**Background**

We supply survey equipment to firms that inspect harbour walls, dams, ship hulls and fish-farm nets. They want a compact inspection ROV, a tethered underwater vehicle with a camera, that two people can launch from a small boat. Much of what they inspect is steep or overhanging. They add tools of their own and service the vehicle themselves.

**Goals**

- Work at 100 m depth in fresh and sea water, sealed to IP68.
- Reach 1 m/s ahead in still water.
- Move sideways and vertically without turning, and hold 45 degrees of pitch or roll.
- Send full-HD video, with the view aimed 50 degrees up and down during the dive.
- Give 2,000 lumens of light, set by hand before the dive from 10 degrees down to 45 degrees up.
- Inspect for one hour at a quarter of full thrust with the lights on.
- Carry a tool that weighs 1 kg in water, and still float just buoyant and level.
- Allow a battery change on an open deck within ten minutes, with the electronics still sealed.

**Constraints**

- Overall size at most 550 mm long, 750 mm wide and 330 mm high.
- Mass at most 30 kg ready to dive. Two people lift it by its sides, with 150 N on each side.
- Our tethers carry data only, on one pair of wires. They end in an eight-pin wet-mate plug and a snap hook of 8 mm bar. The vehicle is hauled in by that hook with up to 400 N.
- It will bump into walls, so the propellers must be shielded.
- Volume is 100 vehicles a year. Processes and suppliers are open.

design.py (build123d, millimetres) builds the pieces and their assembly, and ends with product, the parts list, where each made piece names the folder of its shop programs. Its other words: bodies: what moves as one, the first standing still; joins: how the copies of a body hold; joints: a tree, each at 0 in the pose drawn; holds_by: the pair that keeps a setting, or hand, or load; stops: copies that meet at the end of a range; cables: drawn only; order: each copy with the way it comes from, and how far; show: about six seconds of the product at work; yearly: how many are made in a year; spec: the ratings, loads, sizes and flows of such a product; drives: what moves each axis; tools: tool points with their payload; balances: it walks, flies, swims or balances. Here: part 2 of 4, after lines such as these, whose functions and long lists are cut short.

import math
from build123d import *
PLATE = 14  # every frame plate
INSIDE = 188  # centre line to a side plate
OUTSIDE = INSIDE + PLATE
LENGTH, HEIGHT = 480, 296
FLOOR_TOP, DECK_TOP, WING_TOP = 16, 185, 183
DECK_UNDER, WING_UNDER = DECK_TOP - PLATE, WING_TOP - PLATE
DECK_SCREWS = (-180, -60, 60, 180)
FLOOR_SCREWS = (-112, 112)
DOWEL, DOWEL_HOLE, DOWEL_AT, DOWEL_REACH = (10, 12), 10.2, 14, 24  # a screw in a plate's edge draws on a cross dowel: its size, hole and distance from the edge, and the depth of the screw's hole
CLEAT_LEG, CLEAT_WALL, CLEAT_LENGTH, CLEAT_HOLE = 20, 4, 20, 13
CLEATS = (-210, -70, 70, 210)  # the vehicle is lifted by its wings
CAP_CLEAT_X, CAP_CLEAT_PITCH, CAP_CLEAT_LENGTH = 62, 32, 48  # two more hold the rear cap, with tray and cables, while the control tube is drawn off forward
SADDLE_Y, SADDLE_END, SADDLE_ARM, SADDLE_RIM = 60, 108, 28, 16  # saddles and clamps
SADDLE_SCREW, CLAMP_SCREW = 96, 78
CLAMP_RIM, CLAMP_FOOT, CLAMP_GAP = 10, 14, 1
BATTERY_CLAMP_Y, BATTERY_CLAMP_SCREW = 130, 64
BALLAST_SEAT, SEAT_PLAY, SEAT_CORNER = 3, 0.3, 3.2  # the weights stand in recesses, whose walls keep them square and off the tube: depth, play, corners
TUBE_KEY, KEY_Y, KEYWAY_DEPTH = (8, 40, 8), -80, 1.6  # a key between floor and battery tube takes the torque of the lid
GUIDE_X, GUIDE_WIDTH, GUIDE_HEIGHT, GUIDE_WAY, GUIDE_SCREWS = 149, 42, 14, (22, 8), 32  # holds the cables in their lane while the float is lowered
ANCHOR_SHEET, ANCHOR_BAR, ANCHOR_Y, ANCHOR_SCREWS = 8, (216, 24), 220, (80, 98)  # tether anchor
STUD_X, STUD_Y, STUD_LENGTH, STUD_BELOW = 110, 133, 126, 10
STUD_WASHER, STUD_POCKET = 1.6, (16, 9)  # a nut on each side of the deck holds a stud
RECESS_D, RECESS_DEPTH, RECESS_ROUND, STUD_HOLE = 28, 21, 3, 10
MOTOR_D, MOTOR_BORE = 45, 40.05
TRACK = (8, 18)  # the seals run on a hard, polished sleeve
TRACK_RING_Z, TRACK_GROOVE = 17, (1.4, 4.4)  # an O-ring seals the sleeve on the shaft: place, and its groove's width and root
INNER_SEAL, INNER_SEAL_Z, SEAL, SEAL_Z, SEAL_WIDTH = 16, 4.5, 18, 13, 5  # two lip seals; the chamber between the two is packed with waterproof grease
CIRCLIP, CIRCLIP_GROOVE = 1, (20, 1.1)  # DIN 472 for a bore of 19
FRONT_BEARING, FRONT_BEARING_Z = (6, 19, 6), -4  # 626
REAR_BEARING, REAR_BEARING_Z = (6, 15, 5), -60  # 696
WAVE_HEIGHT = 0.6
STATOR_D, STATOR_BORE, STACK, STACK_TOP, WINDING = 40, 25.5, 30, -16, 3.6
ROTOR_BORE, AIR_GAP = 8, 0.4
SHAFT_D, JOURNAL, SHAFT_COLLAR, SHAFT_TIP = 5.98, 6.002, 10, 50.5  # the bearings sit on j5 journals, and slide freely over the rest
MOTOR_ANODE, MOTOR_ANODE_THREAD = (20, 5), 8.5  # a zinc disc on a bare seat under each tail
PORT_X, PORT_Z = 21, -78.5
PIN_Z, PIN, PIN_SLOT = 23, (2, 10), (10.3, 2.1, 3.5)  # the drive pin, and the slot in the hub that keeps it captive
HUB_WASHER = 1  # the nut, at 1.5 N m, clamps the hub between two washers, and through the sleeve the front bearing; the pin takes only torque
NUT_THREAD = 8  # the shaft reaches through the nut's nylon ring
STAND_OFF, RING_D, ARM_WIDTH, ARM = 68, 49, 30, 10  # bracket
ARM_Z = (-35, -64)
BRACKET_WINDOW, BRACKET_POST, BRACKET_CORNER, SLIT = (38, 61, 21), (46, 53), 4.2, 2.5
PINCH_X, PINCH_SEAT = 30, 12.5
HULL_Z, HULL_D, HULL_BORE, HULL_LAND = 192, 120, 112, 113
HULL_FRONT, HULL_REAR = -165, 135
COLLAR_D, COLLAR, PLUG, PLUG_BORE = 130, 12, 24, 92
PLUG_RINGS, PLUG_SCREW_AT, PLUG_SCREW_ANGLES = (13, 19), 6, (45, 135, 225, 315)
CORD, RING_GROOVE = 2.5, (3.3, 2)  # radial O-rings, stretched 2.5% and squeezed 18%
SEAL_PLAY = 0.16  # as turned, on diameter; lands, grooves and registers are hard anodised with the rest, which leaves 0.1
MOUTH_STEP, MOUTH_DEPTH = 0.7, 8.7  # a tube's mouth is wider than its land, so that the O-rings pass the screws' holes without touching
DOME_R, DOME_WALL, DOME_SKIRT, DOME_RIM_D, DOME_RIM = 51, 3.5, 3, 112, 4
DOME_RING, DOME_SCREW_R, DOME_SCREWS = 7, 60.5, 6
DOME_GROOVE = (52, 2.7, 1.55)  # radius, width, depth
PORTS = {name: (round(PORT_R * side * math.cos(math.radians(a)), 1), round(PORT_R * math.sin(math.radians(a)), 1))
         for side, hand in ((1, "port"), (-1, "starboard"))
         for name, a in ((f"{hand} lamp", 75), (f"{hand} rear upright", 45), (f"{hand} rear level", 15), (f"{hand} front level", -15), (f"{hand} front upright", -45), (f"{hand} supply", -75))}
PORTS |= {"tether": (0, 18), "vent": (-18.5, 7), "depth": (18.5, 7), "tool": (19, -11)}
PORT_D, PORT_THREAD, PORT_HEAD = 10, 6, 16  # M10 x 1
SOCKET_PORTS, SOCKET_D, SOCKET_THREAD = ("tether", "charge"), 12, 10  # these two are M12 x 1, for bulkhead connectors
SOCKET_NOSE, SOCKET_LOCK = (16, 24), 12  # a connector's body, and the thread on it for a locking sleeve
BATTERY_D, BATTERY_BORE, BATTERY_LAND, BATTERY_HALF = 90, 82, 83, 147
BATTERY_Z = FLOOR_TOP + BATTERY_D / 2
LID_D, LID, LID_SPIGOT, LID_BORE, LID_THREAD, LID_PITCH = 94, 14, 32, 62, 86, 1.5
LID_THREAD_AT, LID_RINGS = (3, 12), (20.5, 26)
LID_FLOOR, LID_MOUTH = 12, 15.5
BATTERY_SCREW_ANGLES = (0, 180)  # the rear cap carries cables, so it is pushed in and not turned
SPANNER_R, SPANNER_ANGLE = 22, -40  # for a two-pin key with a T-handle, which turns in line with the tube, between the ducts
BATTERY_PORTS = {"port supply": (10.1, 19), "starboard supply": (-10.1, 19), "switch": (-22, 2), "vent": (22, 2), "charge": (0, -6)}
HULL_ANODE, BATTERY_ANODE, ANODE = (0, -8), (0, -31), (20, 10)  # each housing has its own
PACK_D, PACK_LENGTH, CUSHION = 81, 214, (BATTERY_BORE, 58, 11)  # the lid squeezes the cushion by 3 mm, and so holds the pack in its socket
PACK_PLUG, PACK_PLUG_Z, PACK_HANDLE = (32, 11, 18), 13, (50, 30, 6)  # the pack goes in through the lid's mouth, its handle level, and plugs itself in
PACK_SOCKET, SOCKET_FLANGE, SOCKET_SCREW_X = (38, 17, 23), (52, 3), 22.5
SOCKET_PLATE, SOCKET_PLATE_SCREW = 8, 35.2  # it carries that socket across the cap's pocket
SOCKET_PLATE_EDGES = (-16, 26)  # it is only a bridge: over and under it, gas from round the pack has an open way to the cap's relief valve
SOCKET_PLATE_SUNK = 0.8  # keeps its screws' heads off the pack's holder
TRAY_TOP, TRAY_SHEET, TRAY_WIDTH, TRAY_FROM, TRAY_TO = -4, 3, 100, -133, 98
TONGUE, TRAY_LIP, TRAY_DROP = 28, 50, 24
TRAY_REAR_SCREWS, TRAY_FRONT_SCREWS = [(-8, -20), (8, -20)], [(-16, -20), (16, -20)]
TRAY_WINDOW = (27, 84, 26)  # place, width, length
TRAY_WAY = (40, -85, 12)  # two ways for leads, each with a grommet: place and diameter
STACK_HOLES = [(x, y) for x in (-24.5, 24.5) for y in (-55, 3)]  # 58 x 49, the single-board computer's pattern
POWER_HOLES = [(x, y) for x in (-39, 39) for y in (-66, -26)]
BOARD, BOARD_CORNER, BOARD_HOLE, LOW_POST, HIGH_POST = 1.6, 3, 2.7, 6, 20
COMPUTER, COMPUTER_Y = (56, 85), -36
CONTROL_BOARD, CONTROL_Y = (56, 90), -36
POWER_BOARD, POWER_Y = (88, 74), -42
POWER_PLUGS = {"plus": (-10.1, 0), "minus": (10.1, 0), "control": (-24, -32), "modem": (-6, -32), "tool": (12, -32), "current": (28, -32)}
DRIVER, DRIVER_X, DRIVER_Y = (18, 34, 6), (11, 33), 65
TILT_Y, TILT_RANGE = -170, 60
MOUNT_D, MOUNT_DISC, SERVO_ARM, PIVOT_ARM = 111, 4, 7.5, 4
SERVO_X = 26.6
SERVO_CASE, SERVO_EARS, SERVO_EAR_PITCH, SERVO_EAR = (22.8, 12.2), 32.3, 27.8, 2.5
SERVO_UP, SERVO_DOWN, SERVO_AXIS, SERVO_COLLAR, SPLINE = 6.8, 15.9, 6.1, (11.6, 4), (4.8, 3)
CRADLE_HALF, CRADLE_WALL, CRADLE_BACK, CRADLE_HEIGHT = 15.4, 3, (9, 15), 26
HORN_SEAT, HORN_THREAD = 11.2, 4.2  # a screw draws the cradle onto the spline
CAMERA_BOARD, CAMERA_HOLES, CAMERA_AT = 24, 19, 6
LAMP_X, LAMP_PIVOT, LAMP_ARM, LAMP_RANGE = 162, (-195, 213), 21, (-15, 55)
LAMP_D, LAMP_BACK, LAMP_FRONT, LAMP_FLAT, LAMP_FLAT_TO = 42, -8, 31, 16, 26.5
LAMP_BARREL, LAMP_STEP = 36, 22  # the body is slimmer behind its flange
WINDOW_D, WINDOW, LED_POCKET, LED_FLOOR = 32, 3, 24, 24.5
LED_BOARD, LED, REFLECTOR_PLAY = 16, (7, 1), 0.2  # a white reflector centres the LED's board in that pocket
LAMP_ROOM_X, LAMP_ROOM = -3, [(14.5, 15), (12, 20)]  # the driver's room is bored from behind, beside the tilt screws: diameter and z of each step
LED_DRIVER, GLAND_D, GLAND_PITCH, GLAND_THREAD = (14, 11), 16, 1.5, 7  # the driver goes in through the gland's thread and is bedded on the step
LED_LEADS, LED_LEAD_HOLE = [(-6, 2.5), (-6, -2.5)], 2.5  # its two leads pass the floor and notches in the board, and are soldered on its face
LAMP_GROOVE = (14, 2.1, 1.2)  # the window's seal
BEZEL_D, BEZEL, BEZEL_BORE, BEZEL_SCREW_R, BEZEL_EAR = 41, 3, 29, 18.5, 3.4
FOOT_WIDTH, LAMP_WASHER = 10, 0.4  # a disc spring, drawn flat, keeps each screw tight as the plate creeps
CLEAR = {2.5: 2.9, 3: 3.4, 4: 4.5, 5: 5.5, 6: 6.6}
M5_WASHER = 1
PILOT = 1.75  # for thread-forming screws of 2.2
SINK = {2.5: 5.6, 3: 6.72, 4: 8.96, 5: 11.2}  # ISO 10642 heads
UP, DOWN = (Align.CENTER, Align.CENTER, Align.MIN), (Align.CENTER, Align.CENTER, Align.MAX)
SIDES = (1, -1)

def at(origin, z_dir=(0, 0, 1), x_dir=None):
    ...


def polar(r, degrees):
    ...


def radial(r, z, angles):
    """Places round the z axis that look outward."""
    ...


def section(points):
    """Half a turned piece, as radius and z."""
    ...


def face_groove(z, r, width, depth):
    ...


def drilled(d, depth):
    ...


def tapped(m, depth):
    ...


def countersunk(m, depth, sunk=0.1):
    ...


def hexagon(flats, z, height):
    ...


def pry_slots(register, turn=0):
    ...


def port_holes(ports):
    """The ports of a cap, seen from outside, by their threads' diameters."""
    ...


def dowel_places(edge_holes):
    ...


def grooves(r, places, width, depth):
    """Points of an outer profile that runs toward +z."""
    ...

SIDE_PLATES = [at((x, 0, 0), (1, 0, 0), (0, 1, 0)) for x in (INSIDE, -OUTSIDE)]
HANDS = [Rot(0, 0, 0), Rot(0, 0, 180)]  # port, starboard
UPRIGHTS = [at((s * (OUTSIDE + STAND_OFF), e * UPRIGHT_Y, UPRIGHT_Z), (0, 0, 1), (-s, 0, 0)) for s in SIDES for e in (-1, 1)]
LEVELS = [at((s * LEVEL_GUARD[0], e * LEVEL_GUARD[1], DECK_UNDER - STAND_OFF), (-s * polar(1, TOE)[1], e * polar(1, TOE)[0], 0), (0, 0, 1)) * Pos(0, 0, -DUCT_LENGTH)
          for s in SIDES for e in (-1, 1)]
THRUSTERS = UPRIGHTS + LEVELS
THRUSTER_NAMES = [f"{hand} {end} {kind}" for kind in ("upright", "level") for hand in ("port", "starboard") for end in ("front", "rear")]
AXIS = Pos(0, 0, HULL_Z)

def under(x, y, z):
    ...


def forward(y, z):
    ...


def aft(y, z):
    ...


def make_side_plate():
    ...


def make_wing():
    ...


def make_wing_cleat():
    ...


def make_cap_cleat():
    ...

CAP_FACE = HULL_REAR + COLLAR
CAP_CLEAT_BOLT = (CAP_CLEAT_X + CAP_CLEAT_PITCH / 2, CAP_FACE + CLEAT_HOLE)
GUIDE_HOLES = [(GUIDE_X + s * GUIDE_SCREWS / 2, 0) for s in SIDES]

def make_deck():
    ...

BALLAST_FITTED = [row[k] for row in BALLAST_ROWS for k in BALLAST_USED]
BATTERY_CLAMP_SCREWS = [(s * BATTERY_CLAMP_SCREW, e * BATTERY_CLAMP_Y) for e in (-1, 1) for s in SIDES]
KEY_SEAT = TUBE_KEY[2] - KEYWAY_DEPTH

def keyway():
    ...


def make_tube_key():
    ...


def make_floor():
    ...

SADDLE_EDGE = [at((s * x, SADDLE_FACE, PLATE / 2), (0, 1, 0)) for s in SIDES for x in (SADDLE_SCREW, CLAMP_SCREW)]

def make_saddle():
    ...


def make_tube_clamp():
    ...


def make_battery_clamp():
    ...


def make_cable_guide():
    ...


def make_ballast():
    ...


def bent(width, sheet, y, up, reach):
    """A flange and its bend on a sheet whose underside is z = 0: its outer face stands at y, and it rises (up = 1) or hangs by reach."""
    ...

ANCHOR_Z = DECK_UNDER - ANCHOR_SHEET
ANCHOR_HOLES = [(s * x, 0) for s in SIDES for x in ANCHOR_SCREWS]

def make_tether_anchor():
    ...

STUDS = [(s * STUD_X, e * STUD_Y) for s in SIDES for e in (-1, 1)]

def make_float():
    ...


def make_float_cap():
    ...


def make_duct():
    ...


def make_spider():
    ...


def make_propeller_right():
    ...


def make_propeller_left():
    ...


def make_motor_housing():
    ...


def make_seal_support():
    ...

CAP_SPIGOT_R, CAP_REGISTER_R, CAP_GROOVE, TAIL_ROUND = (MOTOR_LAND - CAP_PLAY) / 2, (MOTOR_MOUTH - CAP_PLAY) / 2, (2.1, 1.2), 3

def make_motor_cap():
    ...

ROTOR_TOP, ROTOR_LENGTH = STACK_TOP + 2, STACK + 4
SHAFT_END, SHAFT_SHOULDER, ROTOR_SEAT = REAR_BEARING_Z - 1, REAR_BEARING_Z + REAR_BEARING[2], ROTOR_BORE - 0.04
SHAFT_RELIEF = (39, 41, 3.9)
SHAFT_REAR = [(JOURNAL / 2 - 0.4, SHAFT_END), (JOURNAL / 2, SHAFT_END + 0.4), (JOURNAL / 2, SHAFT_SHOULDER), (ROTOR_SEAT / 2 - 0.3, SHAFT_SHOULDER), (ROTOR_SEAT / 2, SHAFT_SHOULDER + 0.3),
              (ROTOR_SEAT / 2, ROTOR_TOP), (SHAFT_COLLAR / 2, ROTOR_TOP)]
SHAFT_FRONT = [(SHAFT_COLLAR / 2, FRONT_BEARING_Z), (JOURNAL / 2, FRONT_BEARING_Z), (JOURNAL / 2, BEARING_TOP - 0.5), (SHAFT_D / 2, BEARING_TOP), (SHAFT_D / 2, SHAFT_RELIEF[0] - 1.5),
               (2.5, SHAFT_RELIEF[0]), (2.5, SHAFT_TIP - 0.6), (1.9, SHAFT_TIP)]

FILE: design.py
def make_shaft():
    (low, high, neck), (width, root) = SHAFT_RELIEF, TRACK_GROOVE
    with BuildPart() as shaft:
        revolve(section([(0, SHAFT_END), *SHAFT_REAR, *SHAFT_FRONT[:-2], (neck / 2, low), (neck / 2, high), (2.5, high), *SHAFT_FRONT[-2:], (0, SHAFT_TIP)]), Axis.Z)
        revolve(face_groove(TRACK_RING_Z + width / 2, root / 2 + 1, 2, width), Axis.Z, mode=Mode.SUBTRACT)
        with Locations(at((0, 0, PIN_Z), (1, 0, 0))):
            Hole(PIN[0] / 2)
    return shaft.part


def bracket_outline():
    near, far, width = BRACKET_WINDOW
    with BuildSketch() as outline:
        Circle(RING_D / 2)
        Rectangle(STAND_OFF, ARM_WIDTH, align=(Align.MIN, Align.CENTER))
        fillet([v for v in outline.vertices() if abs(v.Y) > 1 and v.X < RING_D], 8)
        fillet(outline.vertices().group_by(Axis.X)[-1], 1)
        Circle(MOTOR_D / 2, mode=Mode.SUBTRACT)
        with Locations(((near + far) / 2, 0)):
            RectangleRounded(far - near, width, BRACKET_CORNER, mode=Mode.SUBTRACT)
    return outline.sketch


BRACKET_TOP, BRACKET_BOTTOM = ARM_Z[0] + ARM / 2, ARM_Z[1] - ARM / 2
PINCH_THREAD = 10


def make_thruster_bracket():
    with BuildPart() as bracket:
        extrude(Plane.XY.offset(BRACKET_BOTTOM) * bracket_outline(), BRACKET_TOP - BRACKET_BOTTOM, dir=(0, 0, 1))
        with BuildSketch(Plane.XZ):  # open between the arms, but for two posts
            for x, way in zip(BRACKET_POST, (Align.MAX, Align.MIN)):
                with Locations((x, sum(ARM_Z) / 2)):
                    RectangleRounded(2 * STAND_OFF, ARM_Z[0] - ARM_Z[1] - ARM, BRACKET_CORNER, align=(way, Align.CENTER))
        extrude(amount=RING_D, both=True, mode=Mode.SUBTRACT)
        with Locations((PINCH_X, 0, 0)):
            Box(20, SLIT, 200, mode=Mode.SUBTRACT)
        for z in ARM_Z:
            with Locations(at((PINCH_X, -ARM_WIDTH / 2, z), (0, -1, 0))):
                drilled(6, ARM_WIDTH / 2 - PINCH_SEAT)
                drilled(CLEAR[3], ARM_WIDTH / 2)
                tapped(3, ARM_WIDTH / 2 + PINCH_THREAD)
            with Locations(at((STAND_OFF, 0, z), (1, 0, 0))):
                drilled(5, STAND_OFF - BRACKET_WINDOW[1])
    return bracket.part


# ================================================================ control housing
def hull_bore():
    """From the tube's end inward: mouth, lead-in, sealing land, and the tube as drawn."""
    mouth = HULL_LAND / 2 + MOUTH_STEP
    return [(mouth + 0.4, 0), (mouth, 0.4), (mouth, MOUTH_DEPTH), (HULL_LAND / 2, MOUTH_DEPTH + 2), (HULL_LAND / 2, PLUG + 1), (HULL_BORE / 2, PLUG + 2)]


HULL_LENGTH = HULL_REAR - HULL_FRONT
HULL_SCREWS = [p for z in (PLUG_SCREW_AT, HULL_LENGTH - PLUG_SCREW_AT) for p in radial(HULL_D / 2, z, PLUG_SCREW_ANGLES)]


def make_control_tube():
    with BuildPart() as tube:
        revolve(section([(HULL_D / 2, 0), (HULL_D / 2, HULL_LENGTH), *[(r, HULL_LENGTH - z) for r, z in hull_bore()], *reversed(hull_bore())]), Axis.Z)
        with Locations(*HULL_SCREWS):
            countersunk(3, 5, 0.2)
    return tube.part


PLUG_R, PLUG_REGISTER_R, PLUG_THREAD = (HULL_LAND - SEAL_PLAY) / 2, HULL_LAND / 2 + MOUTH_STEP - SEAL_PLAY / 2, 6.4
PLUG_OUTSIDE = [(PLUG_R - 0.7, -PLUG), (PLUG_R, -PLUG + 2), (PLUG_R, -MOUTH_DEPTH - 1.3), (PLUG_REGISTER_R, 0.2 - MOUTH_DEPTH), (PLUG_REGISTER_R, 0),
                (COLLAR_D / 2 - 0.5, 0), (COLLAR_D / 2, 0.5), (COLLAR_D / 2, COLLAR - 0.5), (COLLAR_D / 2 - 0.5, COLLAR)]
DOME_SCREW_PLACES = [polar(DOME_SCREW_R, 30 + k * 360 / DOME_SCREWS) for k in range(DOME_SCREWS)]
DOME_THREAD, TRAY_THREAD, ANODE_THREAD, CLEAT_THREAD = 6.5, 7, 7, 7.2
CAP_CLEAT_SCREWS = [(s * (CAP_CLEAT_X - CAP_CLEAT_PITCH / 2), DECK_UNDER - CLEAT_HOLE - HULL_Z) for s in SIDES]


def plug_section(inside):
    return section([*PLUG_OUTSIDE[:2], *grooves(PLUG_R, [-z for z in PLUG_RINGS], *RING_GROOVE), *PLUG_OUTSIDE[2:], *inside])


def make_dome_flange():
    with BuildPart() as flange:
        revolve(plug_section([(PLUG_BORE / 2, COLLAR), (PLUG_BORE / 2, -PLUG + 1), (PLUG_BORE / 2 + 1, -PLUG)]), Axis.Z)
        revolve(face_groove(COLLAR, *DOME_GROOVE), Axis.Z, mode=Mode.SUBTRACT)
        with Locations(*[(*p, COLLAR) for p in DOME_SCREW_PLACES]):
            tapped(3, DOME_THREAD)
        with Locations(*radial(PLUG_REGISTER_R, -PLUG_SCREW_AT, PLUG_SCREW_ANGLES)):
            tapped(3, PLUG_THREAD)
        pry_slots(PLUG_REGISTER_R)
    return flange.part


DOME_RING_BORE = [(DOME_R + 0.5, DOME_RING), (DOME_R + 0.5, DOME_RIM), (DOME_RIM_D / 2 + 0.2, DOME_RIM), (DOME_RIM_D / 2 + 0.2, 0.5), (DOME_RIM_D / 2 + 0.7, 0)]


def make_dome_ring():
    with BuildPart() as ring:
        revolve(section([(COLLAR_D / 2, 0), (COLLAR_D / 2, DOME_RING - 0.5), (COLLAR_D / 2 - 0.5, DOME_RING), *DOME_RING_BORE]), Axis.Z)
        with Locations(*DOME_SCREW_PLACES):
            Hole(CLEAR[3] / 2)
    return ring.part


def make_rear_cap():
    with BuildPart() as cap:
        revolve(plug_section([(0, COLLAR), (0, 0), (PLUG_BORE / 2, 0), (PLUG_BORE / 2, -PLUG + 1), (PLUG_BORE / 2 + 1, -PLUG)]), Axis.Z)
        for d, places in port_holes(PORTS).items():
            with Locations(*places):
                Hole(d / 2)
        with Locations((*HULL_ANODE, COLLAR)):
            tapped(4, ANODE_THREAD)
        with Locations(*[(*p, COLLAR) for p in CAP_CLEAT_SCREWS]):
            tapped(4, CLEAT_THREAD)
        pry_slots(PLUG_REGISTER_R)
        with Locations(*[at((*p, 0), (0, 0, -1)) for p in TRAY_REAR_SCREWS]):
            tapped(3, TRAY_THREAD)
        with Locations(*radial(PLUG_REGISTER_R, -PLUG_SCREW_AT, PLUG_SCREW_ANGLES)):
            tapped(3, PLUG_THREAD)
    return cap.part


TRAY_UNDER = TRAY_TOP - TRAY_SHEET
TRAY_SETBACK = 9  # the wide part ends this far behind the front lip


def tray_base():
    with BuildSketch() as base:
        with Locations((0, TRAY_FROM + TRAY_SETBACK)):
            RectangleRounded(TRAY_WIDTH, TRAY_TO - TRAY_FROM - TRAY_SETBACK, 4, align=(Align.CENTER, Align.MIN))
        Rectangle(TONGUE, HULL_REAR - 2 * TRAY_SHEET, align=(Align.CENTER, Align.MIN))
        Rectangle(TRAY_LIP, -TRAY_FROM - 2 * TRAY_SHEET, align=(Align.CENTER, Align.MAX))
        with Locations((0, TRAY_WINDOW[0])):
            RectangleRounded(*TRAY_WINDOW[1:], 4, mode=Mode.SUBTRACT)
        with Locations(*[(s * TRAY_WAY[0], TRAY_WAY[1]) for s in SIDES]):
            Circle(TRAY_WAY[2] / 2, mode=Mode.SUBTRACT)
    return base.sketch


def make_tray():
    with BuildPart() as tray:
        extrude(tray_base(), TRAY_SHEET, dir=(0, 0, 1))
        with Locations(*STACK_HOLES, *POWER_HOLES):
            Hole(2.5 / 2)
        add(bent(TONGUE, TRAY_SHEET, HULL_REAR, -1, TRAY_DROP))
        add(bent(TRAY_LIP, TRAY_SHEET, TRAY_FROM, -1, TRAY_DROP))
        for y, places, d in ((HULL_REAR, TRAY_REAR_SCREWS, CLEAR[3]), (TRAY_FROM, TRAY_FRONT_SCREWS, CLEAR[3])):
            with Locations(*[at((x, y, z - TRAY_UNDER), (0, y, 0)) for x, z in places]):
                drilled(d, TRAY_SHEET)
    return tray.part


SERVO_MIDDLE = SERVO_CASE[0] / 2 - SERVO_AXIS  # the case's middle lies this far behind the tilt axis
SERVO_SCREWS = [SERVO_MIDDLE + e * SERVO_EAR_PITCH / 2 for e in SIDES]
PIVOT_X, SPLINE_END = -CRADLE_HALF - 0.8, SERVO_X - SERVO_UP - SERVO_COLLAR[1] - SPLINE[1]


def make_camera_mount():
    """Built about the tilt axis: a bulkhead that steadies the tray in the tube, and two arms."""
    back = TRAY_FROM - TILT_Y
    with BuildPart() as mount:
        with BuildSketch(Plane.XZ.offset(-back)):
            Circle(MOUNT_D / 2)
            with Locations((0, 19)):
                RectangleRounded(28, 44, 8, mode=Mode.SUBTRACT)
            with Locations((39, 6), (-37, 6)):
                RectangleRounded(18, 36, 8, mode=Mode.SUBTRACT)
            with Locations((0, -38)):
                SlotOverall(44, 14, mode=Mode.SUBTRACT)
            with Locations(*TRAY_FRONT_SCREWS):
                Circle(CLEAR[3] / 2, mode=Mode.SUBTRACT)
        extrude(amount=MOUNT_DISC)
        with BuildSketch(Plane.YZ.offset(SERVO_X - SERVO_EAR)):
            Polygon((-13, -9), (back - 1, -14), (back - 1, 14), (-13, 9), align=None)
            with Locations((SERVO_MIDDLE, 0)):
                Rectangle(SERVO_CASE[0] + 0.5, SERVO_CASE[1] + 0.5, mode=Mode.SUBTRACT)
            with Locations(*[(y, 0) for y in SERVO_SCREWS]):
                Circle(PILOT / 2, mode=Mode.SUBTRACT)
        extrude(amount=-SERVO_ARM)
        with BuildSketch(Plane.YZ.offset(PIVOT_X)):
            Polygon((-6, -5), (back - 1, -14), (back - 1, 14), (-6, 5), align=None)
            Circle(3.3 / 2, mode=Mode.SUBTRACT)
        extrude(amount=-PIVOT_ARM)
    return mount.part


CAMERA_SCREWS = [(s * CAMERA_HOLES / 2, e * CAMERA_HOLES / 2) for s in SIDES for e in SIDES]


def make_camera_cradle():
    front, back = CRADLE_BACK
    with BuildPart() as cradle:
        with BuildSketch(Plane.XZ.offset(-front)):
            RectangleRounded(2 * CRADLE_HALF, CRADLE_HEIGHT, 2)
            RectangleRounded(12, 12, 3, mode=Mode.SUBTRACT)
        extrude(amount=front - back + 3)
        with Locations(*[at((x, front, z), (0, -1, 0)) for x, z in CAMERA_SCREWS]):
            Cylinder(2.4, front - CAMERA_AT, align=UP)
            Hole(PILOT / 2)
        for x, bore in ((CRADLE_HALF - CRADLE_WALL, CLEAR[2.5]), (-CRADLE_HALF, 3.1)):
            with BuildSketch(Plane.YZ.offset(x)):
                Circle(5.5)
                Polygon((0, -5.5), (front + 1, -6.5), (front + 1, 6.5), (0, 5.5), align=None)
                Circle(bore / 2, mode=Mode.SUBTRACT)
            extrude(amount=CRADLE_WALL)
        with Locations(at((CRADLE_HALF, 0, 0), (1, 0, 0))):
            Cylinder(3.8, CRADLE_HALF - HORN_SEAT, align=DOWN)
            drilled(CLEAR[2.5], CRADLE_HALF - HORN_SEAT)
            drilled(SPLINE[0] - 0.08, CRADLE_HALF - SPLINE_END)
    return cradle.part


def bare_board(size, holes):
    with BuildPart(mode=Mode.PRIVATE) as board:
        with BuildSketch():
            RectangleRounded(*size, BOARD_CORNER)
            with Locations(*holes):
                Circle(BOARD_HOLE / 2, mode=Mode.SUBTRACT)
        extrude(amount=BOARD)
    return board.part


CONTROL_HOLES = [(x, y - CONTROL_Y) for x, y in STACK_HOLES]
POWER_BOARD_HOLES = [(x, y - POWER_Y) for x, y in POWER_HOLES]


def make_control_board():
    return bare_board(CONTROL_BOARD, CONTROL_HOLES)


def make_power_board():
    with BuildPart() as board:
        add(bare_board(POWER_BOARD, POWER_BOARD_HOLES))
        with Locations(POWER_PLUGS["plus"], POWER_PLUGS["minus"]):
            Hole(4.3 / 2)  # under the M4 terminals that take the ring lugs of the battery's cores
    return board.part


# ================================================================ battery housing
BATTERY_MOUTH_R = BATTERY_LAND / 2 + MOUTH_STEP
BATTERY_SEAT = [(BATTERY_MOUTH_R, LID_MOUTH), (BATTERY_LAND / 2, LID_MOUTH + 2), (BATTERY_LAND / 2, LID_SPIGOT + 1), (BATTERY_BORE / 2, LID_SPIGOT + 2)]
THREADED_MOUTH = [(LID_THREAD / 2 + 0.3, 0), (LID_THREAD / 2, 0.3), (LID_THREAD / 2, LID_MOUTH), *BATTERY_SEAT]
PLAIN_MOUTH = [(BATTERY_MOUTH_R + 0.4, 0), (BATTERY_MOUTH_R, 0.4), *BATTERY_SEAT]
BATTERY_SCREWS = radial(BATTERY_D / 2, PLUG_SCREW_AT - BATTERY_HALF, BATTERY_SCREW_ANGLES)


KEYWAY = at((0, KEYWAY_DEPTH - BATTERY_D / 2, -KEY_Y), (0, -1, 0), (1, 0, 0))  # the middle of its floor, looking out


def make_battery_tube():
    slot = KEYWAY * keyway()
    with BuildPart() as tube:
        revolve(section([(BATTERY_D / 2, -BATTERY_HALF), (BATTERY_D / 2, BATTERY_HALF), *[(r, BATTERY_HALF - z) for r, z in THREADED_MOUTH],
                         *[(r, z - BATTERY_HALF) for r, z in reversed(PLAIN_MOUTH)]]), Axis.Z)
        with Locations(*BATTERY_SCREWS):
            countersunk(3, 5, 0.2)
        extrude(slot, 2 * KEYWAY_DEPTH, dir=(0, -1, 0), mode=Mode.SUBTRACT)
    return tube.part


LID_R, LID_REGISTER_R, LID_RELIEF = (BATTERY_LAND - SEAL_PLAY) / 2, BATTERY_MOUTH_R - SEAL_PLAY / 2, 1.3
LID_NOSE = [(LID_R - 0.7, -LID_SPIGOT), (LID_R, -LID_SPIGOT + 2)]
THREADED_NECK = [(LID_R, -LID_THREAD_AT[1] - 1.5), (LID_THREAD / 2, -LID_THREAD_AT[1]), (LID_THREAD / 2, 0)]
PLAIN_NECK = [(LID_R, -LID_MOUTH - 1), (LID_REGISTER_R, 0.5 - LID_MOUTH), (LID_REGISTER_R, 0)]
LID_COLLAR = [(LID_D / 2 - 0.5, 0), (LID_D / 2, 0.5), (LID_D / 2, LID - 0.8), (LID_D / 2 - 0.8, LID)]
LID_INSIDE = [(LID_BORE / 2, LID - LID_FLOOR), (LID_BORE / 2, -LID_SPIGOT + 0.5), (LID_BORE / 2 + 0.5, -LID_SPIGOT)]
SPANNER_HOLES, SPANNER_HOLE = [polar(SPANNER_R, SPANNER_ANGLE + a) for a in (0, 180)], (4, 7)
SOCKET_PLATE_SCREWS, SOCKET_PLATE_THREAD = [(s * SOCKET_PLATE_SCREW, 0) for s in SIDES], 10
SOCKET_SCREWS = [(s * SOCKET_SCREW_X, PACK_PLUG_Z) for s in SIDES]


def lid_section(neck):
    return section([*LID_NOSE, *grooves(LID_R, [-z for z in LID_RINGS], *RING_GROOVE), *neck, *LID_COLLAR, (0, LID), (0, LID - LID_FLOOR), *LID_INSIDE])


def make_battery_lid():
    root = LID_THREAD / 2 - LID_RELIEF
    with BuildPart() as lid:
        revolve(lid_section([*THREADED_NECK[:2], (LID_THREAD / 2, -LID_THREAD_AT[0]), (root, -LID_THREAD_AT[0]), (root, 0)]), Axis.Z)
        with Locations(*[(*p, LID) for p in SPANNER_HOLES]):
            drilled(*SPANNER_HOLE)
    return lid.part


def make_battery_cap():
    with BuildPart() as cap:
        revolve(lid_section(PLAIN_NECK), Axis.Z)
        for d, places in port_holes(BATTERY_PORTS).items():
            with Locations(*places):
                Hole(d / 2)
        with Locations(*radial(LID_REGISTER_R, -PLUG_SCREW_AT, BATTERY_SCREW_ANGLES)):
            tapped(3, PLUG_THREAD)
        with Locations((*BATTERY_ANODE, LID)):
            tapped(4, ANODE_THREAD)
        with Locations(*[at((*p, -LID_SPIGOT), (0, 0, -1)) for p in SOCKET_PLATE_SCREWS]):
            tapped(3, SOCKET_PLATE_THREAD)
        pry_slots(LID_REGISTER_R, 90)
    return cap.part


def socket_plate_outline():
    with BuildSketch() as outline:
        Circle(PACK_D / 2)
        with Locations((0, sum(SOCKET_PLATE_EDGES) / 2)):
            Rectangle(2 * PACK_D, SOCKET_PLATE_EDGES[1] - SOCKET_PLATE_EDGES[0], mode=Mode.INTERSECT)
        with Locations((0, PACK_PLUG_Z)):
            SlotOverall(PACK_SOCKET[0] + 0.4, PACK_SOCKET[1] + 0.4, mode=Mode.SUBTRACT)
    return outline.sketch


def make_socket_plate():
    with BuildPart() as plate:
        extrude(socket_plate_outline(), SOCKET_PLATE, dir=(0, 0, 1))
        with Locations(*SOCKET_SCREWS):
            Hole(PILOT / 2)
        with Locations(*[(*p, SOCKET_PLATE) for p in SOCKET_PLATE_SCREWS]):
            countersunk(3, SOCKET_PLATE, SOCKET_PLATE_SUNK)
    return plate.part


def ring(outer, inner, height):
    with BuildPart() as washer:
        Cylinder(outer / 2, height, align=UP)
        Hole(inner / 2)
    return washer.part


def make_pack_cushion():
    return ring(*CUSHION)

# ================================================================ lamp
BEZEL_SCREWS = [polar(BEZEL_SCREW_R, a) for a in (45, 135, 225, 315)]
WINDOW_Z = LAMP_FRONT - WINDOW
LAMP_OUTSIDE = [(LAMP_BARREL / 2 - 2, LAMP_BACK), (LAMP_BARREL / 2, LAMP_BACK + 2), (LAMP_BARREL / 2, LAMP_STEP), (LAMP_D / 2 - 0.4, LAMP_STEP), (LAMP_D / 2, LAMP_STEP + 0.4),
                (LAMP_D / 2, LAMP_FRONT - 0.4), (LAMP_D / 2 - 0.4, LAMP_FRONT)]
LAMP_BORE = [(WINDOW_D / 2 + 0.1, LAMP_FRONT), (WINDOW_D / 2 + 0.1, WINDOW_Z), (LED_POCKET / 2, WINDOW_Z), (LED_POCKET / 2, LED_FLOOR)]
BEZEL_THREAD, LAMP_THREAD, GLAND_TAP = 6, 7.2, GLAND_THREAD + 1.5 * GLAND_PITCH
LAMP_MOUTH = at((LAMP_ROOM_X, 0, LAMP_BACK), (0, 0, -1))
DRIVER_SEAT = LAMP_ROOM[0][1]


def make_lamp_body():
    with BuildPart() as body:
        revolve(section([*LAMP_OUTSIDE, *LAMP_BORE, (0, LED_FLOOR), (0, LAMP_BACK)]), Axis.Z)
        revolve(face_groove(WINDOW_Z, *LAMP_GROOVE), Axis.Z, mode=Mode.SUBTRACT)
        with Locations(LAMP_MOUTH):
            drilled(GLAND_D, GLAND_TAP)
            for d, z in LAMP_ROOM:
                drilled(d, z - LAMP_BACK)
        with Locations(*[(*p, LED_FLOOR) for p in LED_LEADS]):
            drilled(LED_LEAD_HOLE, LED_FLOOR - LAMP_ROOM[1][1])
        with Locations((LAMP_FLAT, 0, LAMP_FLAT_TO)):
            Box(LAMP_D, LAMP_D, LAMP_D, align=(Align.MIN, Align.CENTER, Align.MAX), mode=Mode.SUBTRACT)
        with Locations(*[at((LAMP_FLAT, 0, z), (1, 0, 0)) for z in (0, LAMP_ARM)]):
            tapped(4, LAMP_THREAD)
        with Locations(*[(*p, LAMP_FRONT) for p in BEZEL_SCREWS]):
            tapped(2.5, BEZEL_THREAD)
    return body.part


def bezel_outline():
    with BuildSketch() as outline:
        Circle(BEZEL_D / 2)
        with Locations(*BEZEL_SCREWS):
            Circle(BEZEL_EAR)
        fillet([v for v in outline.vertices() if abs(math.hypot(v.X, v.Y) - BEZEL_D / 2) < 0.01 and abs(v.Y) > 1], 3.5)
        Circle(BEZEL_BORE / 2, mode=Mode.SUBTRACT)
    return outline.sketch


def make_lamp_bezel():
    with BuildPart() as bezel:
        extrude(bezel_outline(), BEZEL, dir=(0, 0, 1))
        with Locations(*BEZEL_SCREWS):
            Hole(CLEAR[2.5] / 2)
    return bezel.part


FOOT = INSIDE - LAMP_X - LAMP_FLAT


def make_lamp_foot():
    with BuildPart() as foot:
        Box(LAMP_ARM + FOOT_WIDTH, FOOT_WIDTH, FOOT, align=UP)
        with GridLocations(LAMP_ARM, 0, 2, 1):
            Hole(CLEAR[4] / 2)
    return foot.part


# ================================================================ bought parts
def screw(head, m, length):
    """ISO 4762 "cap", ISO 7380 "button", ISO 10642 "sunk" or a "pan" head."""
    with BuildPart() as part:
        Cylinder(m / 2, length, align=DOWN)
        chamfer(part.edges().sort_by(Axis.Z)[0], 0.12 * m)
        if head == "cap":
            top = m
            Cylinder({2.5: 4.5, 3: 5.5, 4: 7, 5: 8.5}[m] / 2, top, align=UP)
            chamfer(part.edges().sort_by(Axis.Z)[-1], 0.1 * m)
        elif head == "sunk":
            top = 0
            Cone(m / 2, SINK[m] / 2, (SINK[m] - m) / 2, align=DOWN)
        else:
            r, top = ({3: 5.7, 4: 7.6, 5: 9.5, 6: 10.5}[m] / 2, 0.55 * m) if head == "button" else ({2.2: 4.2, 2.5: 5}[m] / 2, 0.83 * m)
            rim = 0.15 * top if head == "button" else 0.45 * top
            with BuildSketch(Plane.XZ):
                with BuildLine():
                    Polyline((r, rim), (r, 0), (0, 0), (0, top), (0.45 * r, top))
                    RadiusArc((0.45 * r, top), (r, rim), r)
                make_face()
            revolve(axis=Axis.Z)
        with BuildSketch(Plane.XY.offset(top)):
            if head == "pan":
                Rectangle(m, m / 4)
                Rectangle(m / 4, m)
            else:
                RegularPolygon((0.4 if head == "cap" else 0.3) * m, 6, major_radius=False)
        extrude(amount=-0.4 * m, mode=Mode.SUBTRACT)
    return part.part


def lock_nut(m):
    flats, body, height = {3: (5.5, 2.4, 4), 4: (7, 3.2, 5), 5: (8, 4.7, 6.2), 6: (10, 5.2, 7)}[m]
    with BuildPart() as nut:
        hexagon(flats, 0, body)
        Cylinder(flats / 2 - 0.25, height, align=UP)
        Hole(m / 2)
    return nut.part


def make_stud_nut():
    with BuildPart() as nut:
        hexagon(10, 0, 5.2)
        Hole(3)
    return nut.part


def cross_dowel(m):
    """Its middle is the origin, its slotted end is up, and the screw comes along x."""
    with BuildPart() as barrel:
        Cylinder(DOWEL[0] / 2, DOWEL[1])
        chamfer(barrel.edges().filter_by(GeomType.CIRCLE), 0.5)
        with Locations(at((0, 0, 0), (1, 0, 0))):
            Hole(m / 2)
        with Locations((0, 0, DOWEL[1] / 2)):
            Box(DOWEL[0], 1.5, 1.5, align=DOWN, mode=Mode.SUBTRACT)
    return barrel.part


def bearing_rings(size, shoulder):
    """The inner ring with its raceway, and the outer ring with the row of balls that runs in it."""
    bore, outside, width = size
    pitch, ball = (bore + outside) / 4, (outside - bore) / 8
    with BuildPart() as inner:
        add(ring(shoulder, bore, width))
        with Locations((0, 0, width / 2)):
            Torus(pitch, ball + 0.02, mode=Mode.SUBTRACT)
    with BuildPart() as outer:
        add(ring(outside, shoulder + 0.5, width))
        with Locations((0, 0, width / 2)):
            Torus(pitch, ball)
    return inner.part, outer.part


def make_bearing_circlip():
    r, back, lug, gap = CIRCLIP_GROOVE[0] / 2, 2.2, 4.1, 5
    with BuildPart() as clip:
        with BuildSketch():
            Circle(r)
            with Locations((0, -0.2 * back)):
                Circle(r - 0.8 * back, mode=Mode.SUBTRACT)
            with PolarLocations(r - lug / 2, 2, -125, 140):
                Circle(lug / 2 - 0.05)
                Circle(1, mode=Mode.SUBTRACT)  # for the pliers
            Rectangle(gap, 2 * r, align=(Align.CENTER, Align.MAX), mode=Mode.SUBTRACT)
        extrude(amount=CIRCLIP)
    return clip.part


def make_seal_sleeve():
    with BuildPart() as sleeve:
        revolve(section([(3.2, 0), (TRACK[0] / 2, 0), (TRACK[0] / 2, TRACK[1] - 1), (TRACK[0] / 2 - 0.25, TRACK[1]), (3, TRACK[1]), (3, 0.6)]), Axis.Z)
    return sleeve.part


def make_motor_anode():
    with BuildPart() as zinc:
        Cylinder(MOTOR_ANODE[0] / 2, MOTOR_ANODE[1], align=UP)
        fillet(zinc.edges().sort_by(Axis.Z)[-1], 2)
        with Locations((0, 0, MOTOR_ANODE[1])):
            countersunk(4, MOTOR_ANODE[1])
    return zinc.part


def make_dome_nut():
    with BuildPart() as nut:
        Cylinder(3.8, 10.5, align=UP)
        fillet(nut.edges().sort_by(Axis.Z)[-1], 3.7)
        hexagon(8, 0, 4)
        Cylinder(2.5, NUT_THREAD, align=UP, mode=Mode.SUBTRACT)
    return nut.part


def pin(d, length):
    with BuildPart() as dowel:
        Cylinder(d / 2, length, align=UP)
        chamfer(dowel.edges().filter_by(GeomType.CIRCLE), d / 10)
    return dowel.part


def make_stud():
    with BuildPart() as stud:
        Cylinder(3, STUD_LENGTH, align=DOWN)
    return stud.part


def o_ring(bore, cord):
    """bore is that of the ring as it sits, stretched onto its groove's root."""
    with BuildPart() as rubber:
        Torus((bore + cord) / 2, cord / 2)
    return rubber.part


def standoff(length):
    with BuildPart() as post:
        hexagon(5, 0, length)
        Cylinder(2.5 / 2, 4.5, align=DOWN)
        with Locations((0, 0, length)):
            drilled(2.5, 5)
    return post.part


def make_stator():
    with BuildPart() as stator:
        Cylinder(STATOR_D / 2, STACK, align=DOWN)
        with Locations((0, 0, WINDING)):
            Cylinder(STATOR_D / 2 - 2, STACK + 2 * WINDING, align=DOWN)
        Hole(STATOR_BORE / 2)
        with Locations((0, 0, WINDING / 2 + 0.5), (0, 0, -STACK - WINDING / 2 - 0.5)), PolarLocations(15.5, 12, 15):
            Box(8, 0.8, WINDING, mode=Mode.SUBTRACT)  # between the twelve coils
    return stator.part


def make_rotor():
    with BuildPart() as rotor:
        Cylinder(STATOR_BORE / 2 - AIR_GAP, ROTOR_LENGTH, align=DOWN)
        with PolarLocations(STATOR_BORE / 2 - AIR_GAP, 14):
            Box(4, 0.5, ROTOR_LENGTH, align=DOWN, mode=Mode.SUBTRACT)  # between the magnets
        Hole(ROTOR_BORE / 2)
    return rotor.part


def lip_seal(outer):
    """Its open side faces the water."""
    r, h, w = TRACK[0] / 2, (outer - TRACK[0]) / 2, SEAL_WIDTH
    case = [(0.93, 0), (1, 0.1), (1, 0.9), (0.93, 1), (0.76, 1), (0.72, 0.95), (0.72, 0.28)]
    lip = [(0.3, 0.28), (0.25, 0.42), (0.3, 0.56), (0.36, 0.8), (0.3, 0.95), (0.23, 0.95), (0, 0.72), (0.205, 0.28), (0.22, 0)]
    with BuildPart() as seal:
        revolve(section([*[(r + a * h, b * w) for a, b in case], *[(r + a * w, b * w) for a, b in lip]]), Axis.Z)
    return seal.part


def fitting(bore, head_d, head):
    """An M10 x 1 bulkhead fitting with its captive face O-ring: a penetrator, vent, switch, sensor or blank."""
    with BuildPart() as part:
        Cylinder(PORT_D / 2, PORT_THREAD, align=DOWN)
        chamfer(part.edges().sort_by(Axis.Z)[0], 0.6)
        Cylinder(15.2 / 2, 2, align=UP)
        hexagon(13, 2, 5)
        Cylinder(head_d / 2, head, align=UP)
        chamfer(part.edges().sort_by(Axis.Z)[-1], 1)
        if bore:
            Hole(bore / 2)
    return part.part


def make_lamp_gland():
    """M16 x 1.5, with its captive face O-ring."""
    with BuildPart() as gland:
        Cylinder(GLAND_D / 2, GLAND_THREAD, align=DOWN)
        chamfer(gland.edges().sort_by(Axis.Z)[0], 0.9)
        Cylinder(21.5 / 2, 2, align=UP)
        hexagon(18, 2, 5)
        Cylinder(7, PORT_HEAD, align=UP)
        chamfer(gland.edges().sort_by(Axis.Z)[-1], 1.5)
        Hole(4.6 / 2)
        with Locations(under(0, 0, -GLAND_THREAD)):
            drilled(11, GLAND_THREAD)
    return gland.part


def make_led_module():
    with BuildPart() as board:
        with BuildSketch():
            Circle(LED_BOARD / 2)
            with Locations(*[(x - LED_LEAD_HOLE, y) for x, y in LED_LEADS]):
                SlotOverall(3 * LED_LEAD_HOLE, LED_LEAD_HOLE, mode=Mode.SUBTRACT)
        extrude(amount=BOARD)
    return board.part


def make_lamp_reflector():
    inner, outer, height = (LED_BOARD + REFLECTOR_PLAY) / 2, (LED_POCKET - REFLECTOR_PLAY) / 2, WINDOW_Z - LED_FLOOR - REFLECTOR_PLAY / 2
    with BuildPart() as dish:
        revolve(section([(inner, 0), (outer, 0), (outer, height), (outer - 0.4, height), (inner, BOARD)]), Axis.Z)
    return dish.part


def make_dome():
    with BuildPart() as dome:
        with BuildSketch(Plane.XZ):
            with Locations((0, DOME_SKIRT)):
                Circle(DOME_R)
            Rectangle(DOME_RIM_D / 2, DOME_RIM, align=Align.MIN)
            with Locations((0, DOME_SKIRT)):
                Circle(DOME_R - DOME_WALL, mode=Mode.SUBTRACT)
            Rectangle(DOME_R - DOME_WALL, DOME_SKIRT, align=Align.MIN, mode=Mode.SUBTRACT)
            Rectangle(DOME_RIM_D, DOME_RIM_D, align=Align.MIN, mode=Mode.INTERSECT)
        revolve(axis=Axis.Z)
    return dome.part


def disc(d, height):
    with BuildPart() as part:
        Cylinder(d / 2, height, align=UP)
    return part.part


def block(size):
    with BuildPart() as part:
        with BuildSketch():
            RectangleRounded(size[0], size[1], 1)
        extrude(amount=size[2])
    return part.part


def make_battery_pack():
    """With its handle, and its keyed plug: two power poles, and between them those of the switch and the charger."""
    width, height, bar = PACK_HANDLE
    with BuildPart() as pack:
        Cylinder(PACK_D / 2, PACK_LENGTH, align=UP)
        with BuildSketch():
            with Locations((0, PACK_PLUG_Z)):
                SlotOverall(*PACK_PLUG[:2])
        extrude(amount=-PACK_PLUG[2])
        with BuildSketch(Plane.XZ):
            with Locations((0, PACK_LENGTH)):
                RectangleRounded(width, 2 * height, 2 * bar)
                RectangleRounded(width - 2 * bar, 2 * (height - bar), bar, mode=Mode.SUBTRACT)
        extrude(amount=bar, both=True)
    return pack.part


def make_pack_socket():
    """Its flange lies under the socket plate, and its funnel finds the plug."""
    (width, height, length), (span, flange) = PACK_SOCKET, SOCKET_FLANGE
    with BuildPart() as socket:
        with BuildSketch(Plane.XY.offset(SOCKET_PLATE)):
            SlotOverall(width, height)
        extrude(amount=-length)
        with BuildSketch():
            SlotOverall(span, height)
            with GridLocations(2 * SOCKET_SCREW_X, 0, 2, 1):
                Circle(2.4 / 2, mode=Mode.SUBTRACT)
        extrude(amount=-flange)
        with BuildSketch(Plane.XY.offset(SOCKET_PLATE)):
            SlotOverall(PACK_PLUG[0] + 0.2, PACK_PLUG[1] + 0.2)
        extrude(amount=-PACK_PLUG[2] - 0.5, mode=Mode.SUBTRACT)
        chamfer(socket.faces().sort_by(Axis.Z)[-1].inner_wires()[0].edges(), 2)
    return socket.part


def make_driver():
    with BuildPart() as driver:
        Box(DRIVER[0], DRIVER[1], DRIVER[2] - 1.5, align=UP)
        with GridLocations(7, 8, 2, 3):
            Box(5, 6, DRIVER[2], align=UP)  # the bridge's six transistors
    return driver.part


def make_computer():
    with BuildPart() as computer:
        add(bare_board(COMPUTER, [(x, y - COMPUTER_Y) for x, y in STACK_HOLES]))
        with Locations((0, -32, BOARD)), GridLocations(18, 0, 3, 1):
            Box(15, 21, 14, align=UP)  # network and USB sockets
        with Locations((0, -COMPUTER[1] / 2, BOARD + 7)), GridLocations(18, 0, 3, 1):
            Box(12, 15, 8, align=(Align.CENTER, Align.MIN, Align.CENTER), mode=Mode.SUBTRACT)
        with Locations((0, 12, BOARD)):
            Box(24, 24, 8, align=UP)  # processor and its heat sink
    return computer.part


def make_camera():
    """It looks along +z from the back of its board; the lens is an M12."""
    with BuildPart() as camera:
        Box(CAMERA_BOARD, CAMERA_BOARD, BOARD, align=UP)
        with Locations(*CAMERA_SCREWS):
            Hole(2.4 / 2)
        Box(14, 14, 9, align=UP)
        Cylinder(6, 19, align=UP)
        with Locations((0, 0, 18)):
            Cylinder(7.5, 5, align=UP)
        with Locations((0, 0, 23)):
            Cone(3.5, 6, 1.5, align=DOWN, mode=Mode.SUBTRACT)
    return camera.part


def make_servo_case():
    with BuildPart() as case:
        with Locations((-SERVO_MIDDLE, 0, -SERVO_DOWN)):
            Box(*SERVO_CASE, SERVO_UP + SERVO_DOWN, align=UP)
        with BuildSketch():
            with Locations((-SERVO_MIDDLE, 0)):
                RectangleRounded(SERVO_EARS, SERVO_CASE[1], 1)
                with GridLocations(SERVO_EAR_PITCH, 0, 2, 1):
                    Circle(2.3 / 2, mode=Mode.SUBTRACT)
        extrude(amount=SERVO_EAR)
        with Locations((0, 0, SERVO_UP)):
            Cylinder(SERVO_COLLAR[0] / 2, SERVO_COLLAR[1], align=UP)
        with Locations((0, 0, SERVO_UP + SERVO_COLLAR[1])):
            drilled(SPLINE[0] + 0.1, 2)
    return case.part


def make_grommet():
    with BuildPart() as grommet:
        Cylinder(8, 2, align=UP)
        fillet(grommet.edges().filter_by(GeomType.CIRCLE), 0.8)
        Cylinder(TRAY_WAY[2] / 2, TRAY_SHEET, align=DOWN)
        with Locations((0, 0, -TRAY_SHEET)):
            Cone(5.5, 7, 2.5, align=DOWN)
        Hole(4)
    return grommet.part


def make_servo_output():
    with BuildPart() as output:
        Cylinder(SPLINE[0] / 2, SPLINE[1] + 2, align=UP)
        with Locations((0, 0, SPLINE[1] + 2)):
            drilled(2.5, HORN_THREAD)
    return output.part


def connector(poles):
    """A bulkhead connector: it seals on the cap's face with its O-ring, and its tail opens into the dry housing."""
    with BuildPart() as socket:
        Cylinder(SOCKET_D / 2, SOCKET_THREAD, align=DOWN)
        chamfer(socket.edges().sort_by(Axis.Z)[0], 0.6)
        hexagon(19, 0, 6)
        Cylinder(SOCKET_NOSE[0] / 2, SOCKET_NOSE[1], align=UP)
        with Locations((0, 0, SOCKET_NOSE[1])), PolarLocations(5, poles):
            drilled(2, 10)
    return socket.part


def make_charge_cover():
    with BuildPart() as cover:
        Cylinder(10.5, SOCKET_LOCK + 8, align=UP)
        chamfer(cover.edges().sort_by(Axis.Z)[-1], 1.5)
        Cylinder(SOCKET_NOSE[0] / 2, SOCKET_LOCK, align=UP, mode=Mode.SUBTRACT)
    return cover.part


# ================================================================ places of the fastenings
HULL = aft(HULL_FRONT, HULL_Z)
FLANGE, REAR_CAP = forward(HULL_FRONT, HULL_Z), aft(HULL_REAR, HULL_Z)
DOME_SEAT = FLANGE * Pos(0, 0, COLLAR)
LIDS = [forward(-BATTERY_HALF, BATTERY_Z), aft(BATTERY_HALF, BATTERY_Z)]
CLEAT_PLACES = [at((s * OUTSIDE, y, WING_UNDER), (0, s, 0), (s, 0, 0)) for s in SIDES for y in CLEATS]
CLEAT_BOLTS = [at((s * (OUTSIDE + CLEAT_WALL), y, WING_UNDER - CLEAT_HOLE), (s, 0, 0)) for s in SIDES for y in CLEATS]
WING_BOLTS = [Pos(s * (OUTSIDE + CLEAT_HOLE), y, WING_TOP) for s in SIDES for y in CLEATS]
CAP_CLEATS = [at((s * CAP_CLEAT_X, CAP_FACE, DECK_UNDER), (s, 0, 0), leg) for s, leg in zip(SIDES, ((0, 0, -1), (0, 1, 0)))]
CAP_CLEAT_BOLTS = [Pos(s * CAP_CLEAT_BOLT[0], CAP_CLEAT_BOLT[1], DECK_TOP) for s in SIDES]
THROUGH_CLEAT = at((0, 0, -PLATE - CLEAT_WALL), (0, 0, -1))
HULL_PORTS = {name: REAR_CAP * Pos(-x, y, COLLAR) for name, (x, y) in PORTS.items()}
CAP_PORTS = {name: LIDS[1] * Pos(-x, y, LID) for name, (x, y) in BATTERY_PORTS.items()}
MOTOR_PORTS = [t * radial(PORT_X, PORT_Z, [0])[0] for t in THRUSTERS]
SUPPLIES = ("port supply", "starboard supply")
PENETRATORS = [*MOTOR_PORTS, *[HULL_PORTS[n] for n in (*THRUSTER_NAMES, *SUPPLIES)], *[CAP_PORTS[n] for n in SUPPLIES]]
DRIVER_SEATS = {"rear upright": (DRIVER_X[0], 1), "rear level": (DRIVER_X[1], 1), "front level": (DRIVER_X[1], -1), "front upright": (DRIVER_X[0], -1)}
DRIVERS = [AXIS * at(((1 if n.startswith("port") else -1) * x, DRIVER_Y, TRAY_TOP if up > 0 else TRAY_UNDER), (0, 0, up), (1, 0, 0))
           for n in THRUSTER_NAMES for x, up in [DRIVER_SEATS[n.split(" ", 1)[1]]]]
SADDLES = [forward(e * SADDLE_Y + PLATE / 2, HULL_Z) for e in (-1, 1)]
DECK_BOLTS = [at((s * OUTSIDE, y, DECK_TOP - PLATE / 2), (s, 0, 0), (0, 0, 1)) for s in SIDES for y in DECK_SCREWS]
FLOOR_BOLTS = [at((s * OUTSIDE, y, FLOOR_TOP - PLATE / 2), (s, 0, 0), (0, 0, 1)) for s in SIDES for y in FLOOR_SCREWS]
ON_DOWEL = at((0, 0, -PLATE - DOWEL_AT), (1, 0, 0), (0, 0, 1))
TUBE_FEET = [Pos(s * CLAMP_SCREW, e * SADDLE_Y, DECK_TOP + CLAMP_GAP + CLAMP_FOOT) for e in (-1, 1) for s in SIDES]
BATTERY_FEET = [Pos(*p, FLOOR_TOP + CLAMP_GAP + CLAMP_FOOT) for p in BATTERY_CLAMP_SCREWS]
GUIDE_BOLTS = [(s * x, y) for s in SIDES for x, y in GUIDE_HOLES]
ANODES = [LIDS[1] * Pos(*BATTERY_ANODE, LID), REAR_CAP * Pos(*HULL_ANODE, COLLAR)]
PACK_SEAT = forward(BATTERY_HALF - LID_SPIGOT, BATTERY_Z)
LEAK_PROBE = AXIS * at((0, TRAY_FROM, -50), (0, 1, 0), (1, 0, 0))

if __name__ == "__main__":
    side_plate, wing, cleat, deck, saddle = make_side_plate(), make_wing(), make_wing_cleat(), make_deck(), make_saddle()
    tube_clamp, battery_clamp, guide, ballast, float_cap, stud = make_tube_clamp(), make_battery_clamp(), make_cable_guide(), make_ballast(), make_float_cap(), make_stud()
    bracket, housing, motor_cap, shaft, duct, spider = make_thruster_bracket(), make_motor_housing(), make_motor_cap(), make_shaft(), make_duct(), make_spider()
    right_propeller, left_propeller, stator, rotor = make_propeller_right(), make_propeller_left(), make_stator(), make_rotor()
    shaft_seal, inner_seal, sleeve, circlip, hub_washer = lip_seal(SEAL), lip_seal(INNER_SEAL), make_seal_sleeve(), make_bearing_circlip(), ring(12, 6.1, HUB_WASHER)
    seal_support, motor_anode, motor_anode_screw = make_seal_support(), make_motor_anode(), screw("sunk", 4, 12)
    (front_inner, front_outer), (rear_inner, rear_outer) = bearing_rings(FRONT_BEARING, 10.2), bearing_rings(REAR_BEARING, 8.9)
    wave_washer, drive_pin, dome_nut, anode = ring(14.6, 11.6, WAVE_HEIGHT), pin(*PIN), make_dome_nut(), ring(ANODE[0], CLEAR[4], ANODE[1])
    hull_ring, battery_ring = [o_ring(2 * (r - RING_GROOVE[1]), CORD) for r in (PLUG_R, LID_R)]
    motor_ring, lamp_ring, sleeve_ring = o_ring(2 * (CAP_SPIGOT_R - CAP_GROOVE[1]), 1.5), o_ring(26.5, 1.5), o_ring(TRACK_GROOVE[1], 1)
    penetrator, lamp_penetrator, vent = fitting(6.1, 12, PORT_HEAD), fitting(4.6, 12, PORT_HEAD), fitting(0, 12, 12)
    lamp_body, bezel, lamp_foot, window, led_board, led = make_lamp_body(), make_lamp_bezel(), make_lamp_foot(), disc(WINDOW_D, WINDOW), make_led_module(), disc(*LED)
    led_driver, reflector, lamp_gland = disc(*LED_DRIVER), make_lamp_reflector(), make_lamp_gland()
    driver, low_post, high_post, grommet, lamp_washer = make_driver(), standoff(LOW_POST), standoff(HIGH_POST), make_grommet(), ring(8, 4.2, LAMP_WASHER)
    cleat_bolt, wing_bolt, m5_nut, m5_washer = screw("button", 5, 30), screw("button", 5, 25), lock_nut(5), ring(10, 5.3, M5_WASHER)
    deck_screw, floor_screw, m5_dowel, m6_dowel = screw("button", 5, 35), screw("button", 6, 35), cross_dowel(5), cross_dowel(6)
    bracket_screw, hanger_screw, saddle_screw, clamp_screw = screw("button", 5, 20), screw("sunk", 5, 20), screw("sunk", 5, 35), screw("cap", 5, 50)
    battery_clamp_screw, ballast_screw, guide_screw, anchor_screw = screw("sunk", 5, 40), screw("sunk", 5, 20), screw("button", 4, 35), screw("sunk", 5, 30)
    guide_nut, stud_washer, stud_nut, stud_lock_nut, anode_screw, plate_screw = lock_nut(4), ring(12, 6.4, STUD_WASHER), make_stud_nut(), lock_nut(6), screw("cap", 4, 16), screw("sunk", 3, 16)
    pinch_screw, hub_screw, duct_screw, cap_screw = screw("cap", 3, 20), screw("button", 3, 10), screw("pan", 2.2, 9.5), screw("sunk", 2.5, 6)
    hull_screw, dome_screw, tray_screw, mount_screw, mount_nut = screw("sunk", 3, 8), screw("cap", 3, 12), screw("cap", 3, 8), screw("cap", 3, 12), lock_nut(3)
    cap_cleat, cap_cleat_bolt, cap_cleat_screw = make_cap_cleat(), screw("sunk", 5, 25), screw("cap", 4, 10)
    board_screw, small_screw, bezel_screw, lamp_screw = screw("pan", 2.5, 6), screw("pan", 2.2, 6.5), screw("cap", 2.5, 8), screw("button", 4, 30)

    assembly = Compound(children=[
        Pos(0, 0, FLOOR_TOP - PLATE) * make_floor(),  # Floor-1
        *[place * side_plate for place in SIDE_PLATES],  # Side plate
        *[hand * Pos(0, 0, DECK_UNDER) * deck for hand in HANDS],  # Deck
        *[hand * Pos(OUTSIDE, 0, WING_UNDER) * wing for hand in HANDS],  # Wing
        *[place * cleat for place in CLEAT_PLACES],  # Wing cleat
        *[place * cleat_bolt for place in CLEAT_BOLTS],  # Cleat bolt
        *[place * THROUGH_CLEAT * m5_washer for place in CLEAT_BOLTS],  # Cleat washer
        *[place * THROUGH_CLEAT * Pos(0, 0, M5_WASHER) * m5_nut for place in CLEAT_BOLTS],  # Cleat nut
        *[place * wing_bolt for place in WING_BOLTS],  # Wing bolt
        *[place * THROUGH_CLEAT * m5_nut for place in WING_BOLTS],  # Wing lock nut
        *[place * deck_screw for place in DECK_BOLTS],  # Deck screw
        *[place * ON_DOWEL * m5_dowel for place in DECK_BOLTS],  # Deck dowel
        *[place * floor_screw for place in FLOOR_BOLTS],  # Floor screw
        *[place * ON_DOWEL * m6_dowel for place in FLOOR_BOLTS],  # Floor dowel
        *[place * saddle for place in SADDLES],  # Saddle
        *[place * at((*p, PLATE / 2), x_dir=(0, 1, 0)) * m5_dowel for place in SADDLES for p in dowel_places(SADDLE_EDGE)],  # Saddle dowel
        *[Pos(s * SADDLE_SCREW, e * SADDLE_Y, DECK_TOP - 0.1) * saddle_screw for s in SIDES for e in (-1, 1)],  # Saddle screw
        *[place * tube_clamp for place in SADDLES],  # Tube clamp
        *[place * m5_washer for place in (*TUBE_FEET, *BATTERY_FEET)],  # Clamp washer
        *[place * Pos(0, 0, M5_WASHER) * clamp_screw for place in TUBE_FEET],  # Tube clamp screw
        *[forward(e * BATTERY_CLAMP_Y + PLATE / 2, BATTERY_Z) * battery_clamp for e in (-1, 1)],  # Battery clamp
        *[under(*p, FLOOR_TOP - PLATE + 0.1) * battery_clamp_screw for p in BATTERY_CLAMP_SCREWS],  # Battery clamp screw
        *[place * Pos(0, 0, M5_WASHER) * m5_nut for place in BATTERY_FEET],  # Battery clamp nut
        Pos(0, KEY_Y, FLOOR_TOP - KEY_SEAT) * make_tube_key(),  # Tube key-1
        *[Pos(*p, FLOOR_TOP - BALLAST_SEAT) * ballast for p in BALLAST_FITTED],  # Ballast
        *[under(*p, FLOOR_TOP - PLATE + 0.1) * ballast_screw for p in BALLAST_FITTED],  # Ballast screw
        *[Pos(s * GUIDE_X, 0, 0) * forward(PLATE / 2, DECK_TOP) * guide for s in SIDES],  # Cable guide
        *[Pos(*p, DECK_TOP + GUIDE_HEIGHT) * guide_screw for p in GUIDE_BOLTS],  # Guide screw
        *[under(*p, DECK_UNDER) * guide_nut for p in GUIDE_BOLTS],  # Guide nut
        Pos(0, ANCHOR_Y, ANCHOR_Z) * make_tether_anchor(),  # Tether anchor-1
        *[Pos(x, ANCHOR_Y, DECK_TOP - 0.1) * anchor_screw for x, _ in ANCHOR_HOLES],  # Anchor screw
        *[under(x, ANCHOR_Y, ANCHOR_Z) * m5_nut for x, _ in ANCHOR_HOLES],  # Anchor nut
        make_float(),  # Float-1
        *[Pos(*p, DECK_UNDER - STUD_BELOW + STUD_LENGTH) * stud for p in STUDS],  # Float stud
        *[Pos(*p, z) * stud_washer for z in (DECK_TOP, DECK_UNDER - STUD_WASHER) for p in STUDS],  # Stud washer
        *[Pos(*p, DECK_TOP + STUD_WASHER) * stud_nut for p in STUDS],  # Stud nut
        *[under(*p, DECK_UNDER - STUD_WASHER) * stud_lock_nut for p in STUDS],  # Stud lock nut
        *[Pos(*p, HEIGHT - RECESS_DEPTH) * float_cap for p in STUDS],  # Float cap

        *[t * bracket for t in THRUSTERS],  # Thruster bracket
        *[t * at((PINCH_X, -PINCH_SEAT, z), (0, -1, 0)) * pinch_screw for t in THRUSTERS for z in ARM_Z],  # Pinch screw
        *[t * at((STAND_OFF + PLATE, 0, z), (1, 0, 0)) * bracket_screw for t in UPRIGHTS for z in ARM_Z],  # Bracket screw
        *[t * at((STAND_OFF + PLATE - 0.1, 0, z), (1, 0, 0)) * hanger_screw for t in LEVELS for z in ARM_Z],  # Hanger screw
